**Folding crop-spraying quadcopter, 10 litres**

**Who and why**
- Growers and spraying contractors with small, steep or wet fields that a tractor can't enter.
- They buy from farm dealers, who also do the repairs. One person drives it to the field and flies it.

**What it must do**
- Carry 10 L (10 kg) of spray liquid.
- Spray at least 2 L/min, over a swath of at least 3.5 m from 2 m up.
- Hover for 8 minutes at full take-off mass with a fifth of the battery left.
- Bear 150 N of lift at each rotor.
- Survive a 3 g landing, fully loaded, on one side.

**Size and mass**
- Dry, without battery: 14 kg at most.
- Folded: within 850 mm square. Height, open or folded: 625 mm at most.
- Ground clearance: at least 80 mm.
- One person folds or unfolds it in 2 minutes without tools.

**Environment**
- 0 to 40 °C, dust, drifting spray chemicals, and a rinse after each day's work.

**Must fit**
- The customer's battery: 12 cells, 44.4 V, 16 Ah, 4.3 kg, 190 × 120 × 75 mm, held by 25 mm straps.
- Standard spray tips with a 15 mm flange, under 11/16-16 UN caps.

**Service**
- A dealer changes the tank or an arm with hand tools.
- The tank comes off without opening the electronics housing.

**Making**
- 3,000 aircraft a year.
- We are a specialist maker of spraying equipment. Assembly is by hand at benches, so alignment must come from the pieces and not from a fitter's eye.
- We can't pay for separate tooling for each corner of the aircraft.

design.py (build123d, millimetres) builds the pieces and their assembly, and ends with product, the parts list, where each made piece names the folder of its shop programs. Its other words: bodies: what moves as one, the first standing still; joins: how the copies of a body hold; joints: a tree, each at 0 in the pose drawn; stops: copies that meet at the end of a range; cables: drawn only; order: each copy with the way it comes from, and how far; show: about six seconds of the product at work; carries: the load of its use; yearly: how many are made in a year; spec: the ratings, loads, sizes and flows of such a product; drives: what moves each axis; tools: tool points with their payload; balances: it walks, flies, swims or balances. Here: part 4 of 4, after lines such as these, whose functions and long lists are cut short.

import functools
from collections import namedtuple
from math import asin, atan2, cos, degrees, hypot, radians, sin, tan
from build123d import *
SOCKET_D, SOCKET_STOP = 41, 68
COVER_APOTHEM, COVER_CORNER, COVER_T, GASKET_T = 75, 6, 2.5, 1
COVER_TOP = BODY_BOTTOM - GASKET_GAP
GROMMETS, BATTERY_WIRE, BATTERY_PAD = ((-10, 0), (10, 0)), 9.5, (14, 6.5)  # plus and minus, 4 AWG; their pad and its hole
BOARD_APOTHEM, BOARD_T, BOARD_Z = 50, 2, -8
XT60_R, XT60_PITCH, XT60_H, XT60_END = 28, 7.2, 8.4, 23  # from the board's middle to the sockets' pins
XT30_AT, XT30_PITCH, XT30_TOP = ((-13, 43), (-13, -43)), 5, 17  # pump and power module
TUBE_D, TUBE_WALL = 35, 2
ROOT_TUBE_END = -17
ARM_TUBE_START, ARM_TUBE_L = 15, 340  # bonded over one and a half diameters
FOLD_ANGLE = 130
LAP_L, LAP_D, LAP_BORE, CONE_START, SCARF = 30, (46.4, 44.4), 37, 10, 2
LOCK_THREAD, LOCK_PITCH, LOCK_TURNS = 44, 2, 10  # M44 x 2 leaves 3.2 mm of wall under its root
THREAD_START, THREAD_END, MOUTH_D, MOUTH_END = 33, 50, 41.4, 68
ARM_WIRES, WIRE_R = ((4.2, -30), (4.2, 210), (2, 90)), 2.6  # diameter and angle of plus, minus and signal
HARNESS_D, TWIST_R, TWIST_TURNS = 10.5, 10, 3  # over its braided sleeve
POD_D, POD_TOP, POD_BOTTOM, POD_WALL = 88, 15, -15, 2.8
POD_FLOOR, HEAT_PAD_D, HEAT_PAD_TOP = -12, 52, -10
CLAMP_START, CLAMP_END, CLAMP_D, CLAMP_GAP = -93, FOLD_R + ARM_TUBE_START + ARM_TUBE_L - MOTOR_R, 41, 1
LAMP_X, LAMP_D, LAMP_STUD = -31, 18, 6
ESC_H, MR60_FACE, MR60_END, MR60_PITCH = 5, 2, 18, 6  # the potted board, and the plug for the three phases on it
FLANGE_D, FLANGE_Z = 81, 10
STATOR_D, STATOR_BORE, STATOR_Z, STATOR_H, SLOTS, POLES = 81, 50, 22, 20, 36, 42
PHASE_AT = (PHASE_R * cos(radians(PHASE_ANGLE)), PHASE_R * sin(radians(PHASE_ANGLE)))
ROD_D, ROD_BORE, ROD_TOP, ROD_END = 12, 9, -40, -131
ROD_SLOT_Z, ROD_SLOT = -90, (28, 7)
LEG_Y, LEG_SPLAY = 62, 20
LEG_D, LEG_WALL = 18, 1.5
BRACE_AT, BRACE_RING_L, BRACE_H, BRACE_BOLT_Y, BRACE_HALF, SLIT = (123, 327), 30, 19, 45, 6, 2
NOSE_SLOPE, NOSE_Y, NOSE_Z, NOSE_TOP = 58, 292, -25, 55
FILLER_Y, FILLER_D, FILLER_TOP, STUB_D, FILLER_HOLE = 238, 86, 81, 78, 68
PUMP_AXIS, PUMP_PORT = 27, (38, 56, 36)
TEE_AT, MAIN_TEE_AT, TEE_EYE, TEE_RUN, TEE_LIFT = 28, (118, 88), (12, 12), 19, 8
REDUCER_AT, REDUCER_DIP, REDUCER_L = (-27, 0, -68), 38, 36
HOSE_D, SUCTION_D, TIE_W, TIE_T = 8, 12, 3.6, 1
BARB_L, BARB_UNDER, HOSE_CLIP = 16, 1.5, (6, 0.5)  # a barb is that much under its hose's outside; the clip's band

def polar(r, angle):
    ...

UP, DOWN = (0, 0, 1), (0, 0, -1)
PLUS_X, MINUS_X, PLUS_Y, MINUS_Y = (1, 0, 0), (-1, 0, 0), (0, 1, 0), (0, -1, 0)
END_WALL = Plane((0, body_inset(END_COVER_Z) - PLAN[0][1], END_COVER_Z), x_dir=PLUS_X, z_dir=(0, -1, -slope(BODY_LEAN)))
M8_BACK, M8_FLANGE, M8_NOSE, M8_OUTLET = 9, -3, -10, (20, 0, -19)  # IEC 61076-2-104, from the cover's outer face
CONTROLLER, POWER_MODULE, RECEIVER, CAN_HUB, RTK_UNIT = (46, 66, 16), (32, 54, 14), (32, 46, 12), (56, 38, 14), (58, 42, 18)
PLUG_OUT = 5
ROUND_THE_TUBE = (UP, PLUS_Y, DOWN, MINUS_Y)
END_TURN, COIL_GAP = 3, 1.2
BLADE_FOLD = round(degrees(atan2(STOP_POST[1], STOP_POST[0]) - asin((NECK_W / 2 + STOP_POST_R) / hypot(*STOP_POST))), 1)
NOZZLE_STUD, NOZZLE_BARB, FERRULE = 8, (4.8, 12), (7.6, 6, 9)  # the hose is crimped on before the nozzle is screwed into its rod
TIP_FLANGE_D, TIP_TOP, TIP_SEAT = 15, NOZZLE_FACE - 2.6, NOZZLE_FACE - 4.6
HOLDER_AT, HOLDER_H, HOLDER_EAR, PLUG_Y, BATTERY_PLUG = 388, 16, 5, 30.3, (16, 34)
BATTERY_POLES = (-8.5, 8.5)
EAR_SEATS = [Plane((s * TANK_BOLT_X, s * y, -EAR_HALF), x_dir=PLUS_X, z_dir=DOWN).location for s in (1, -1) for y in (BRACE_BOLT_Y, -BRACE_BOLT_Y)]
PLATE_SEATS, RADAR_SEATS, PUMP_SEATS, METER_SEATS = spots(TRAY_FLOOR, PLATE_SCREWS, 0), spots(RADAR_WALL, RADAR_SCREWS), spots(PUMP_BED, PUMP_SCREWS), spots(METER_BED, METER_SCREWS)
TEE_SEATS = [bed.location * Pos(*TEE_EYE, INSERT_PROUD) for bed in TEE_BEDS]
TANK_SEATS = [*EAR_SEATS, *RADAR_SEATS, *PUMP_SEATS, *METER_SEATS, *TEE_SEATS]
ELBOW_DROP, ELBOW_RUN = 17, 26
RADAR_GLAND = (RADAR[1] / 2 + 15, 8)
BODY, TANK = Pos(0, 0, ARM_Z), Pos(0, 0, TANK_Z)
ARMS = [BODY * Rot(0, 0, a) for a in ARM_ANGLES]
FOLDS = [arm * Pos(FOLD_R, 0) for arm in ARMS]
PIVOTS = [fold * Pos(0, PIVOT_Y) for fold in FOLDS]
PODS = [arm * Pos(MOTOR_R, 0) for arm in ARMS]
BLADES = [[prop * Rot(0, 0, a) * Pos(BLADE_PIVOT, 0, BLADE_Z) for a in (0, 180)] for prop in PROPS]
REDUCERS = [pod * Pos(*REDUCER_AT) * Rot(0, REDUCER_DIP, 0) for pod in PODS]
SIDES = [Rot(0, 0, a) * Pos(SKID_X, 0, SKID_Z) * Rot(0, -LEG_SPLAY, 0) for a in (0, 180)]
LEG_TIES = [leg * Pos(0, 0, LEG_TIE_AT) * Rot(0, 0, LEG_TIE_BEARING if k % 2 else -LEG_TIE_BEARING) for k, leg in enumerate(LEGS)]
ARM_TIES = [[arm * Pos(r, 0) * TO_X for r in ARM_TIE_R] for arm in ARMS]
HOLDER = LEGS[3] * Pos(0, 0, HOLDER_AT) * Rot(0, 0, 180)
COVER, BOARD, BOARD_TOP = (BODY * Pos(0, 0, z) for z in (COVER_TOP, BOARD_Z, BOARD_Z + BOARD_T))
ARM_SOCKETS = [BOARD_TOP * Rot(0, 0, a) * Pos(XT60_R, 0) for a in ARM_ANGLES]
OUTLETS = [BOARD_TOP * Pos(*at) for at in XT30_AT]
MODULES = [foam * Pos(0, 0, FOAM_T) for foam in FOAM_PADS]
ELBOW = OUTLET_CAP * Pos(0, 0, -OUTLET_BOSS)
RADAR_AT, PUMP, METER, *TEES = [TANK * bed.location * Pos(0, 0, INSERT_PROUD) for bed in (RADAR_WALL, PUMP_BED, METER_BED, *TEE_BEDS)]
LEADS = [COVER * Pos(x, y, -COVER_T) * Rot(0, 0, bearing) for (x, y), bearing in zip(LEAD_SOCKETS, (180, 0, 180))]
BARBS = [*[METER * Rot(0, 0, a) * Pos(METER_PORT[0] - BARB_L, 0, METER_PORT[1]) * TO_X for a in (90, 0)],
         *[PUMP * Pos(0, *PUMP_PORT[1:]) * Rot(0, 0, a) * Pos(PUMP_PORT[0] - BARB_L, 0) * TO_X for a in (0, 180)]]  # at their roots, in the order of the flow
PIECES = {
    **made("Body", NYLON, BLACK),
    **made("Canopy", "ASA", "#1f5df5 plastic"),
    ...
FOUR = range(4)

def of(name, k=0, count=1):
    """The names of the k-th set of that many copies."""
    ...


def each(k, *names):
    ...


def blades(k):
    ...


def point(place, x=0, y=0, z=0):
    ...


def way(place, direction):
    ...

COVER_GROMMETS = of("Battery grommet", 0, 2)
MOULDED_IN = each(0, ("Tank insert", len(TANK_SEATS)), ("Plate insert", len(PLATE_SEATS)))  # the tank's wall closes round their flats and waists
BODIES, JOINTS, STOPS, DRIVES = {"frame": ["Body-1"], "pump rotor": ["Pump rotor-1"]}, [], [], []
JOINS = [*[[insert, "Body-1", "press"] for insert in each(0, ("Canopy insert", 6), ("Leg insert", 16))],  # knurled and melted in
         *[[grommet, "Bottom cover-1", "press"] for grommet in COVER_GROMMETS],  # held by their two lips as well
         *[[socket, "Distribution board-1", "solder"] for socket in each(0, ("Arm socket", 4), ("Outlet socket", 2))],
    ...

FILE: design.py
for k in FOUR:
    n = k + 1
    BODIES[f"arm {n}"] = [*each(k, "Hinge arm", "Arm tube", "Arm pin", "Pod base", "Pod pin", "Clamp cap", ("Clamp screw", 4), "Position lamp", "Speed controller", "Phase plug", "Stator carrier",
                                "Phase grommet", ("Motor screw", 4), "Stator core", "Stator winding", ("Bearing outer ring", 2), "Rod mount", ("Mount screw", 4), "Drop rod", "Nozzle body",
                                "Nozzle strainer", "Nozzle gasket", "Spray tip", "Nozzle cap", "Hose reducer"),  # the reducer hangs in its two hoses
                          of("Tube plug", k, 2)[1], of("Arm tie", k, 2)[1]]
    BODIES[f"sleeve {n}"] = of("Lock sleeve", k)
    BODIES[f"bell {n}"] = each(k, "Bell cap", "Rotor ring", "Magnet ring", "Motor shaft", ("Bearing inner ring", 2), "Thrust washer", "Shaft screw", "Propeller hub", ("Hub screw", 4),
                               ("Friction washer", 4), ("Blade spring", 2), "Bearing spacer", "Propeller bridge", ("Blade screw", 2))
    JOINS += [[*each(k, a, b), how] for a, b, how in (("Arm tube", "Hinge arm", "glue"), ("Arm pin", "Arm tube", "glue"), ("Clamp cap", "Arm tube", "clamp"),
                                                     ("Speed controller", "Pod base", "glue"), ("Stator core", "Stator carrier", "glue"), ("Magnet ring", "Rotor ring", "glue"),
                                                     ("Bell cap", "Rotor ring", "press"), ("Motor shaft", "Bell cap", "press"), ("Drop rod", "Rod mount", "glue"),
                                                     ("Phase grommet", "Stator carrier", "press"), ("Leg socket", "Leg", "clamp"), ("Leg tie", "Leg", "tie"),
                                                     ("Pod pin", "Pod base", "press"), ("Phase plug", "Speed controller", "press"),
                                                     ("Position lamp", "Pod base", "glue"))]  # the lamp's glue is thread sealant
    JOINS += [*[[copy, tube, how] for name, how in (("Tube plug", "press"), ("Arm tie", "tie")) for copy, tube in zip(of(name, k, 2), each(k, "Root tube", "Arm tube"))],
              *[[race, f"Stator carrier-{n}", "press"] for race in of("Bearing outer ring", k, 2)], *[[race, f"Motor shaft-{n}", "press"] for race in of("Bearing inner ring", k, 2)],
              *[[nut, f"Root tube-{n}", "crimp"] for nut in of("Root nut", k, 4)],
              *[[brace, f"Leg-{n}", "clamp"] for brace in of("Leg brace", k // 2, 2)], [f"Skid cap-{n}", *of("Skid", k // 2), "press"]]
    JOINTS += [{"name": f"fold {n}", "type": "hinge", "on": "frame", "moves": f"arm {n}", "at": point(PIVOTS[k]), "axis": UP, "range": [-FOLD_ANGLE, 0],
                "after": {f"lock {n}": 360 * LOCK_TURNS, f"blade {n}a": 90, f"blade {n}b": -90}, "holds_by": each(k, "Fold washer", "Hinge arm")},  # braked at any angle; the sleeve locks it open
               {"name": f"lock {n}", "type": "screw", "on": f"arm {n}", "moves": f"sleeve {n}", "at": point(FOLDS[k], THREAD_START), "axis": way(ARMS[k], PLUS_X), "pitch": LOCK_PITCH,
                "range": [0, 360 * (MOUTH_END - LAP_L) / LOCK_PITCH], "comes_out": True},  # once it has freed the fold, it slides on over the plain mouth
               {"name": f"rotor {n}", "type": "hinge", "on": f"arm {n}", "moves": f"bell {n}", "at": point(PODS[k], z=STATOR_Z), "axis": UP}]
    STOPS += [{"joint": f"fold {n}", "at": at, "between": each(k, "Hinge arm", "Hinge root")} for at in (0, -FOLD_ANGLE)]
    # Rated: 1000 W at hover speed. Hover at 26 kg takes 2.4 N m at 3100 rpm. Peak torque is at 58 A and top speed is unloaded, on 44.4 V;
    # between them the propeller settles at 4080 rpm and 4.2 N m, which lifts 1.7 times that mass.
    DRIVES.append({"joint": f"rotor {n}", "by": each(k, "Stator core", "Magnet ring"), "rated": 2.7, "peak": 5, "speed": 4400 * 6})
    for letter, blade, place, washer in zip("ab", blades(k), BLADES[k], of("Friction washer", k, 4)[1::2]):
        BODIES[f"wing {n}{letter}"] = [blade]
        JOINTS.append({"name": f"blade {n}{letter}", "type": "hinge", "on": f"bell {n}", "moves": f"wing {n}{letter}", "at": point(place), "axis": UP,
                       "range": [-BLADE_FOLD, BLADE_FOLD], "holds_by": [washer, blade]})  # pressed together by the disc spring
        STOPS += [{"joint": f"blade {n}{letter}", "at": at, "between": [blade, f"Propeller hub-{n}"]} for at in (BLADE_FOLD, -BLADE_FOLD)]
JOINTS.append({"name": "pump", "type": "hinge", "on": "frame", "moves": "pump rotor", "at": point(PUMP, z=PUMP_AXIS), "axis": way(PUMP, PLUS_Y)})
DRIVES.append({"joint": "pump", "by": ["Pump case-1", "Pump rotor-1"], "rated": 0.15, "peak": 0.3, "speed": 3000 * 6})


def stop(body, place, at, heading=None):
    return [body, point(place, *at), *([way(place, heading)] if heading else [])]


def run(body, place, *points):
    return [stop(body, place, at) for at in points]


def cable(d, finish, *through):
    return {"d": d, "finish": finish, "through": list(through)}


def port(module, x, end, leaving):
    """A cable's end on a plug of an avionics unit; end: 1 at its front, -1 at its rear."""
    _, long, high = (CONTROLLER, POWER_MODULE, RECEIVER, CAN_HUB, RTK_UNIT)[module]
    return stop("frame", MODULES[module], (x, end * (long / 2 + PLUG_OUT), high / 2), (0, end if leaving else -end, 0))


def into_plug(k):
    return stop("frame", LEADS[k], M8_OUTLET, MINUS_X)


def behind_socket(k, dx=0):
    return [stop("frame", LEADS[k], (dx, 0, z), UP) for z in (M8_BACK, BOARD_Z - COVER_TOP + COVER_T)]


def on_barb(k, leaving):
    """A hose's end, pushed home over a barb."""
    return [stop("frame", BARBS[k], (0, 0, z), UP if leaving else DOWN) for z in ((0, BARB_L) if leaving else (BARB_L, 0))]


def tied(body, tie, tube):
    return stop(body, tie, ((tube + HOSE_D) / 2, 0, 0), UP)


HOSE = "#eef0f0 plastic"


def arm_cables(k):
    arm, fold, pod, body = ARMS[k], FOLDS[k], PODS[k], f"arm {k + 1}"
    right, front = (1 if k in (0, 3) else -1), (1 if k < 2 else -1)
    ahead = right * front

    def harness(y=0, z=0):
        """From plug to plug; the loose coil in the outer tube pays out 55 mm when the arm folds, and draws it back."""
        coil = [(ARM_TUBE_START + 55 + 10 * i, *polar(TWIST_R, 180 + 45 * i)) for i in range(8 * TWIST_TURNS + 1)]
        return [stop("frame", arm, (SOCKET_STOP, y, z), PLUS_X), stop("frame", fold, (ROOT_TUBE_END, y, z), PLUS_X), stop(body, fold, (LAP_L, y, z), PLUS_X),
                *run(body, fold, *[(x, u + y, v + z) for x, u, v in coil]), stop(body, pod, (CLAMP_END, y, z), PLUS_X)]

    def along_the_arm(wire):
        y, z = polar(WIRE_R, ARM_WIRES[wire][1])
        return [*harness(y, z), stop(body, pod, (-20, y, z), PLUS_X)]

    def phase_lead(i):
        """It lies a third of a turn round the controller, so that the motor can be held beside the pod while it is plugged in."""
        (x, y), z = polar(1.8, 120 * i), HEAT_PAD_TOP + ESC_H + XT60_H / 2
        return [stop(body, pod, (MR60_END, i * MR60_PITCH, z), PLUS_X), *run(body, pod, *[(*polar(29.5, a), z + 3.2 * i - 2) for a in (28 + 8 * i, 60, 90)]),
                *[stop(body, pod, (PHASE_AT[0] + x, PHASE_AT[1] + y, high), UP) for high in (FLANGE_Z, STATOR_Z - END_TURN)]]

    side, tee = SIDES[right < 0], TEES[right < 0]
    hose_y = ahead * (LEG_Y - 17)
    return [*[cable(4.2, colour, stop("frame", ARM_SOCKETS[k], (XT60_END, s * XT60_PITCH / 2, XT60_H / 2), PLUS_X), *along_the_arm(wire))
              for wire, s, colour in ((0, 1, "red rubber"), (1, -1, "black rubber"))],
            cable(2, "white plastic", port(0, right * 16, front, True), stop("frame", BODY, (right * 26, front * 47, 25)), stop("frame", arm, (54, ahead * 5, 8)),
                  *along_the_arm(2)),
            cable(HARNESS_D, "black fabric", *harness()),  # the braided sleeve round these three
            *[cable(3, "black rubber", *phase_lead(i)) for i in (-1, 0, 1)],
            *[cable(1, colour, stop(body, pod, (LAMP_X, y, POD_BOTTOM + LAMP_STUD), UP), stop(body, pod, (1 - HEAT_PAD_D / 2, y, HEAT_PAD_TOP + 4), PLUS_X))
              for y, colour in ((1, "red rubber"), (-1, "black rubber"))],
            cable(HOSE_D, HOSE, stop("frame", tee, (0, ahead * TEE_RUN, TEE_LIFT), (0, ahead, 0)), stop("frame", side, (-12, hose_y, 250), PLUS_X), stop("frame", side, (13, hose_y, 280), UP),
                  stop("frame", side, (13, hose_y, BRACE_AT[1]), UP), tied("frame", LEG_TIES[2 * (right < 0) + (ahead < 0)], LEG_D),
                  *[stop("frame", side, (13, hose_y, z), UP) for z in (400, 415)], stop("frame", side, (18.5, ahead * (LEG_Y - 6), 436)),
                  stop("frame", BODY, (right * 125, front * 78, -39)), tied("frame", ARM_TIES[k][0], TUBE_D),
                  stop("frame", fold, (-40, -8, -32), PLUS_X), stop(body, fold, (90, -8, -32), PLUS_X), tied(body, ARM_TIES[k][1], TUBE_D), stop(body, pod, (-95, 0, -28)),
                  stop(body, REDUCERS[k], (-REDUCER_L / 2, 0, 0), PLUS_X)),
            cable(6, HOSE, stop(body, REDUCERS[k], (REDUCER_L / 2, 0, 0), PLUS_X), stop(body, pod, (0, 0, ROD_SLOT_Z - 12), DOWN), stop(body, pod, (0, 0, ROD_END + NOZZLE_STUD), DOWN))]


# Supply rails and their loads
#   44.4 V from the 12-cell pack (not fitted) by the QS12 socket (250 A) and two 4 AWG wires to the distribution board: 82 A in hover, 150 A in a climb.
#     Full thrust on all four rotors takes 234 A, which socket, wires and board are sized for.
#     The pack has its own cell protection and thermistor. The motors' branches have no fuse, as a blown one would drop the aircraft; their controllers limit the current.
#     Each speed controller (80 A): XT60 and two 12 AWG wires, 20 A in hover, 58 A peak; MR60 and three phase wires to its stator; a pair to its 5 V lamp.
#     Pump (own controller): 4 A fuse, XT30, M8 plug under the body, three cores with its PWM, 1.4 A.  Power module: 3 A fuse, XT30, two wires, 0.5 A.
#   5 V and 12 V from the power module: flight controller, and through it receiver, flow meter, RTK unit with antenna, CAN hub and radar, each on one multicore lead.
#     Flow meter and radar have M8 plugs under the body, each on poles of its own, so that the tank comes off with the canopy shut.
#   The flight controller sends PWM to the four speed controllers and to the pump. The motors have no brake or encoder. Disarming stops them; the battery plug isolates all.
CABLES = [
    *[c for k in FOUR for c in arm_cables(k)],
    *[cable(BATTERY_WIRE, colour, stop("frame", HOLDER, (0, PLUG_Y + pole, HOLDER_H + 7), UP), *run("frame", BODY, *between),
            *[stop("frame", COVER, (*at, z), UP) for z in (-COVER_T, BOARD_Z - COVER_TOP)])
      for pole, at, colour, between in zip(BATTERY_POLES, GROMMETS, ("red rubber", "black rubber"),
                                           (((-98, 79, -63), (-72, 44, -62), (-34, 16, -62)), ((-96, 96, -60), (-62, 58, -62), (-16, 20, -62))))],
    *[cable(2.2, colour, stop("frame", OUTLETS[1], (s * XT30_PITCH / 2, 0, XT30_TOP), UP), stop("frame", BODY, (-24, -47 - 2 * s, 29)), port(1, 4 - 4 * s, -1, False))
      for s, colour in ((1, "red rubber"), (-1, "black rubber"))],
    cable(5, "black rubber", stop("frame", PUMP, (-25, -38, PUMP_AXIS), MINUS_X),
          *run("frame", TANK, (-70, 58, -115), (-125, 34, -66), (-160, 26, -14), (-147, 24, 32), (-114, 26, 130), (-88, 36, 160), (-58, 52, 161)), into_plug(0)),
    *[cable(2.2, colour, *behind_socket(0, 2.3 * s), *last)
      for s, colour, last in ((0, "red rubber", [stop("frame", BODY, (-13, 50, 21)), stop("frame", OUTLETS[0], (XT30_PITCH / 2, 0, XT30_TOP), DOWN)]),
                              (1, "black rubber", [stop("frame", BODY, (-18, 50, 21)), stop("frame", OUTLETS[0], (-XT30_PITCH / 2, 0, XT30_TOP), DOWN)]),
                              (-1, "white plastic", [stop("frame", BODY, (-9, 57, 22)), port(0, -8, 1, False)]))],
    cable(3, "black rubber", stop("frame", METER, (-8, 0, 26), UP), *run("frame", TANK, (140, 0, -70), (156, 80, -20), (158, 112, 14), (152, 116, 34), (146, 82, 58), (128, 78, 100),
                                                                          (100, 84, 150), (64, 62, 158)), into_plug(1)),
    cable(3, "black rubber", *behind_socket(1), stop("frame", BODY, (13, 55, 22)), port(0, 8, 1, False)),
    cable(3, "black rubber", stop("frame", RADAR_AT, (0, *RADAR_GLAND), PLUS_Y),
          *run("frame", TANK, (-18, -149, 61), (-41, -147, 38), (-48, -146, -22), (-66, -143, -52), (-104, -126, -44), (-150, -98, -16), (-157, -84, 14), (-126, -80, 105), (-98, -84, 152),
               (-44, -62, 158)), into_plug(2)),
    cable(3, "black rubber", *behind_socket(2), stop("frame", BODY, (15, -55, 14)), stop("frame", BODY, (17, -66, 25), MINUS_Y), port(3, 20, 1, False)),
    cable(3, "red rubber", port(1, -8, -1, True), stop("frame", BODY, (-30, -58, 37), PLUS_X), port(0, -8, -1, False)),
    cable(2, "yellow plastic", port(2, 0, -1, True), stop("frame", BODY, (26, -54, 36), MINUS_X), port(0, 8, -1, False)),
    cable(3, "black rubber", port(0, 0, -1, True), port(3, 4, 1, False)),
    cable(3, "black rubber", port(0, 0, 1, True), port(4, 4, -1, False)),
    cable(2, "black rubber", port(4, 20, -1, True), stop("frame", BODY, (12, 67, 30)), stop("frame", MODULES[5], (0, -23, 3), PLUS_Y)),
    # suction and delivery hoses under the tank
    cable(SUCTION_D, HOSE, stop("frame", ELBOW, (ELBOW_RUN, 0, -ELBOW_DROP), PLUS_X), stop("frame", TANK, (94, 82, -118)), *on_barb(0, False)),
    cable(SUCTION_D, HOSE, *on_barb(1, True), *on_barb(2, False)),
    cable(HOSE_D, HOSE, *on_barb(3, True), stop("frame", TANK, (-75, 8, -101)), stop("frame", TEES[2], (TEE_RUN + 2, 0, TEE_LIFT), MINUS_X)),
    cable(HOSE_D, HOSE, stop("frame", TEES[2], (0, TEE_RUN, TEE_LIFT), PLUS_Y), stop("frame", TEES[1], (46, -44, TEE_LIFT), PLUS_Y), stop("frame", TEES[1], (TEE_RUN + 2, 0, TEE_LIFT), MINUS_X)),
    cable(HOSE_D, HOSE, stop("frame", TEES[2], (0, -TEE_RUN, TEE_LIFT), MINUS_Y), *[stop("frame", TANK, (x, MAIN_TEE_AT[1], -115), PLUS_X) for x in (-35, 35)],
          stop("frame", TEES[0], (80, 62, TEE_LIFT - 2)), stop("frame", TEES[0], (44, 22, TEE_LIFT - 2)), stop("frame", TEES[0], (TEE_RUN + 2, 0, TEE_LIFT), MINUS_X)),
]


def put(names, heading=None, travel=40):
    return {"put": [names] if isinstance(names, str) else names, **({"from": list(heading), "travel": travel} if heading else {})}


def group(name, steps, heading, travel):
    return [{"group": name, "steps": steps}, put("@" + name, heading, travel)]


def arm_order(k):
    n, out, inward = k + 1, way(ARMS[k], PLUS_X), way(ARMS[k], MINUS_X)
    lower, upper = zip(of("Bearing outer ring", k, 2), of("Bearing inner ring", k, 2))
    plugs, washers = of("Tube plug", k, 2), of("Pivot washer", k, 2)
    bell = [put(of("Bell cap", k)), put(of("Motor shaft", k), UP, 50), put(of("Rotor ring", k), DOWN), put(of("Magnet ring", k), DOWN)]
    motor = [put(of("Stator carrier", k)), put(of("Phase grommet", k), DOWN), put(list(lower), DOWN), put(of("Bearing spacer", k), UP), put(list(upper), UP),
             put(each(k, "Stator core", "Stator winding"), UP), *group(f"bell {n}", bell, UP, 50), put(of("Thrust washer", k), DOWN), put(of("Shaft screw", k), DOWN)]
    pod = [put(of("Pod base", k)), put(of("Pod pin", k), DOWN), put(of("Position lamp", k), DOWN), put(of("Speed controller", k), UP),
           {"put": of("Phase plug", k), "path": [way(ARMS[k], (8, 0, 0)), [0, 0, 30]]}, *group(f"motor {n}", motor, UP, 30), put(of("Motor screw", k, 4), DOWN)]
    outer = [put(of("Hinge arm", k)), put(of("Arm tube", k), out, 60), put(of("Arm pin", k), way(ARMS[k], MINUS_Y)), put(of("Lock sleeve", k), out, 360)]
    # The pod's harness is drawn through the open tubes with its plugs on; the slit tube plugs then go round it.
    arm = [put(of("Root tube", k)), put(of("Root nut", 2 * k, 2), UP), put(of("Root nut", 2 * k + 1, 2), DOWN), put(of("Hinge root", k), out, 60),
           *[put(of("Hinge rivet", 4 * k + i, 2), way(ARMS[k], side)) for i, side in enumerate(ROUND_THE_TUBE)],
           *group(f"outer arm {n}", outer, out, 60), put(of("Fold washer", k), way(ARMS[k], MINUS_Y)), put(of("Pivot bush", k), UP, 50),
           put(washers[0], UP), put(of("Pivot bolt", k), UP, 60), put(of("Fold spring", k), DOWN), put(washers[1], DOWN), put(of("Pivot nut", k), DOWN),
           put(plugs[1], out), *group(f"pod {n}", pod, DOWN, 80), put(of("Clamp cap", k), UP, 60), put(of("Clamp screw", k, 4), UP, 60), put(plugs[0], inward)]
    return [*group(f"whole arm {n}", arm, out, 110), put(of("Root bolt", 2 * k, 2), UP), put(of("Root bolt", 2 * k + 1, 2), DOWN)]


def gear_order(k):
    side = SIDES[k]
    up, out, inward, ends = way(side, UP), way(side, PLUS_X), way(side, MINUS_X), (way(side, PLUS_Y), way(side, MINUS_Y))
    steps = [put(of("Skid", k)), *[put(tee, end, 200) for tee, end in zip(of("Skid tee", k, 2), ends)], *[put(cap, end, 60) for cap, end in zip(of("Skid cap", k, 2), ends)],
             put(of("Leg", k, 2), up), put(of("Tee bolt", k, 4), out), put(of("Tee nut", k, 4), inward), *[put(brace, up, 370) for brace in of("Leg brace", k, 2)],
             *[put(of("Brace rivet", 2 * k + i, 2), end) for i, end in enumerate(ends)], put(of("Brace bolt", k, 2), out), put(of("Brace nut", k, 2), inward)]
    if k:
        steps += [put("Socket holder-1", up, 90), put("Holder bolt-1", out), put("Holder nut-1", inward), put("Battery socket-1", up, 90), put(of("Shell screw", 0, 2), up, 90)]
    steps += [put(of("Leg socket", k, 2), up, 60), put(of("Leg clamp screw", k, 4), ends[1], 25)]
    return [*group(f"leg frame {k + 1}", steps, DOWN, 60), put(of("Leg socket screw", k, 8), DOWN, 30)]


def tank_order():
    screws = of("Tank screw", 0, len(TANK_SEATS))
    steps, first = [put(MOULDED_IN), put("Tank-1", UP), put("Filler neck-1", UP), put("Outlet neck-1", DOWN), put("Outlet strainer-1", DOWN, 60)], 0
    brackets = [step for k in FOUR for step in group(f"bracket {k + 1}", [put(of("Tank bracket", k)), put(of("Bracket nut", k), way(SIDES[k // 2], MINUS_X))], (PLUS_X, MINUS_X)[k // 2], 60)]
    for fitted, seats in ((None, EAR_SEATS), ("Radar-1", RADAR_SEATS), (["Pump case-1", "Pump rotor-1"], PUMP_SEATS),
                          ("Flow meter-1", METER_SEATS), *[(tee, [seat]) for tee, seat in zip(of("Hose tee", 0, 3), TEE_SEATS)]):
        these, out = slice(first, first + len(seats)), way(seats[0], UP)
        steps += [*([put(fitted, out, 60)] if fitted else brackets), put(screws[these], out, 60)]
        first += len(seats)
    steps += [put("Battery plate-1", UP), put(of("Plate screw", 0, 4), UP), *[put(clip, way(at, UP), BARB_L) for clip, at in zip(each(0, ("Suction clip", 3), "Delivery clip"), BARBS)]]
    return [*steps, *group("outlet", [put("Outlet cap-1"), put("Outlet gasket-1", UP), put("Outlet elbow-1", DOWN)], DOWN, 50)]


def nozzle_order(k):
    cap = [put(of("Nozzle cap", k)), *[put(of(name, k), UP) for name in ("Spray tip", "Nozzle gasket", "Nozzle strainer")]]
    return [put(of("Rod mount", k), DOWN), put(of("Mount screw", k, 4), DOWN, 70), put(of("Drop rod", k), DOWN), put(of("Nozzle body", k), DOWN), *group(f"tip {k + 1}", cap, DOWN, 30),
            put(of("Hose reducer", k), way(REDUCERS[k], MINUS_X), 15)]


def propeller_order(k):
    washers = of("Friction washer", k, 4)
    return [put(names, UP) for names in (of("Propeller hub", k), of("Hub screw", k, 4), washers[::2], blades(k), washers[1::2], of("Blade spring", k, 2),
                                         of("Propeller bridge", k), of("Blade screw", k, 2))]


END_WAY = way(END_WALL.location, UP)
ORDER = [
    put("Body-1"), put(of("Canopy insert", 0, 6), UP), put(of("Leg insert", 0, 16), DOWN),
    *group("end", [put("End cover-1"), put("End gasket-1", way(END_WALL.location, DOWN))], END_WAY, 40), put(of("End cover screw", 0, 2), END_WAY),
    *[step for k in FOUR for step in arm_order(k)],
    *group("distribution", [put("Bottom cover-1"), put(COVER_GROMMETS, DOWN), put(each(0, "Pump socket", ("Signal socket", 2)), DOWN), put(of("Panel nut", 0, 3), UP), put("Cover gasket-1", UP),
                            *group("board", [put("Distribution board-1"), put(each(0, ("Arm socket", 4), ("Outlet socket", 2)), UP)], UP, 30), put(of("Board screw", 0, 4), UP)], DOWN, 60),
    put(of("Cover screw", 0, 8), DOWN),
    *[{"put": of("Arm plug", k), "path": [way(ARMS[k], (9, 0, 0)), [0, 0, 50]]} for k in FOUR], put(of("Outlet plug", 0, 2), UP, 50),
    *gear_order(0), *gear_order(1),
    *group("tank", tank_order(), DOWN, 350),
    *[put(of("Bracket bolt", k, 2), way(SIDES[k], PLUS_X)) for k in (0, 1)], put(each(0, "Pump plug", ("Signal plug", 2)), DOWN, 15),
    *group("filler", [put("Filler cap-1"), put("Filler gasket-1", DOWN), put("Vent valve-1", DOWN)], UP, 40),
    *[step for k in FOUR for step in nozzle_order(k)], {"put": each(0, ("Leg tie", 4), ("Arm tie", 8)), "in_place": "tied"},
    put("Avionics plate-1", UP), put(of("Avionics screw", 0, 4), UP), put(of("Foam pad", 0, 5), UP), put(each(0, "Flight controller", "Power module", "Receiver", "CAN hub", "RTK unit"), UP),
    put("Foam pad-6", UP), put("Antenna-1", UP), put("Canopy seal-1", UP), put("Canopy-1", UP, 60), put(of("Canopy screw", 0, 6), UP),
    *[step for k in FOUR for step in propeller_order(k)],
]

SPIN = {f"rotor {k + 1}": 1440 if k % 2 else -1440 for k in FOUR}
STOW = {joint: at for n in (1, 2, 3, 4) for joint, at in ((f"lock {n}", 360 * LOCK_TURNS), (f"blade {n}a", 90), (f"blade {n}b", -90))}

product = {
    "name": "Crop spraying quadcopter, 10 L",
    "yearly": 3000,
    "pieces": PIECES,
    "bodies": BODIES,
    "joins": JOINS,
    "joints": JOINTS,
    "stops": STOPS,
    "drives": DRIVES,
    "tools": [{"on": "Tank-1", "at": point(TANK, 0, 40, -15), "payload_kg": 10}],
    "balances": True,
    "cables": CABLES,
    "order": ORDER,
    "carries": [{"on": ["Tank-1"], "newtons": 100}, {"on": ["Battery plate-1"], "newtons": 42}],
    "show": [{"move": {**SPIN, "pump": 1440}, "seconds": 3, "steady": True}, {"move": STOW, "seconds": 1.5}, {"move": {f"fold {k + 1}": -FOLD_ANGLE for k in FOUR}, "seconds": 2}],
    "spec": {"grams": 11800,  # dry, without the battery
             "size": [None, None, 567], "volts": 44.4,
             "flows": [{"of": "water", "bar": 0, "in": point(TANK, 0, FILLER_Y, NOSE_TOP), "out": point(ELBOW, ELBOW_RUN - 3, 0, -ELBOW_DROP), "bore": 2},
                       # between these two lie the flow meter, pump, tees and hoses, which are listed as cables
                       {"of": "water", "bar": 3.5, "in": point(PODS[0], z=ROD_END + 5), "out": point(PODS[0], z=TIP_TOP - 7.2), "bore": 1}],
             "loads": [{"on": hub, "newtons": 150, "way": UP} for hub in of("Propeller hub", 0, 4)]},
}
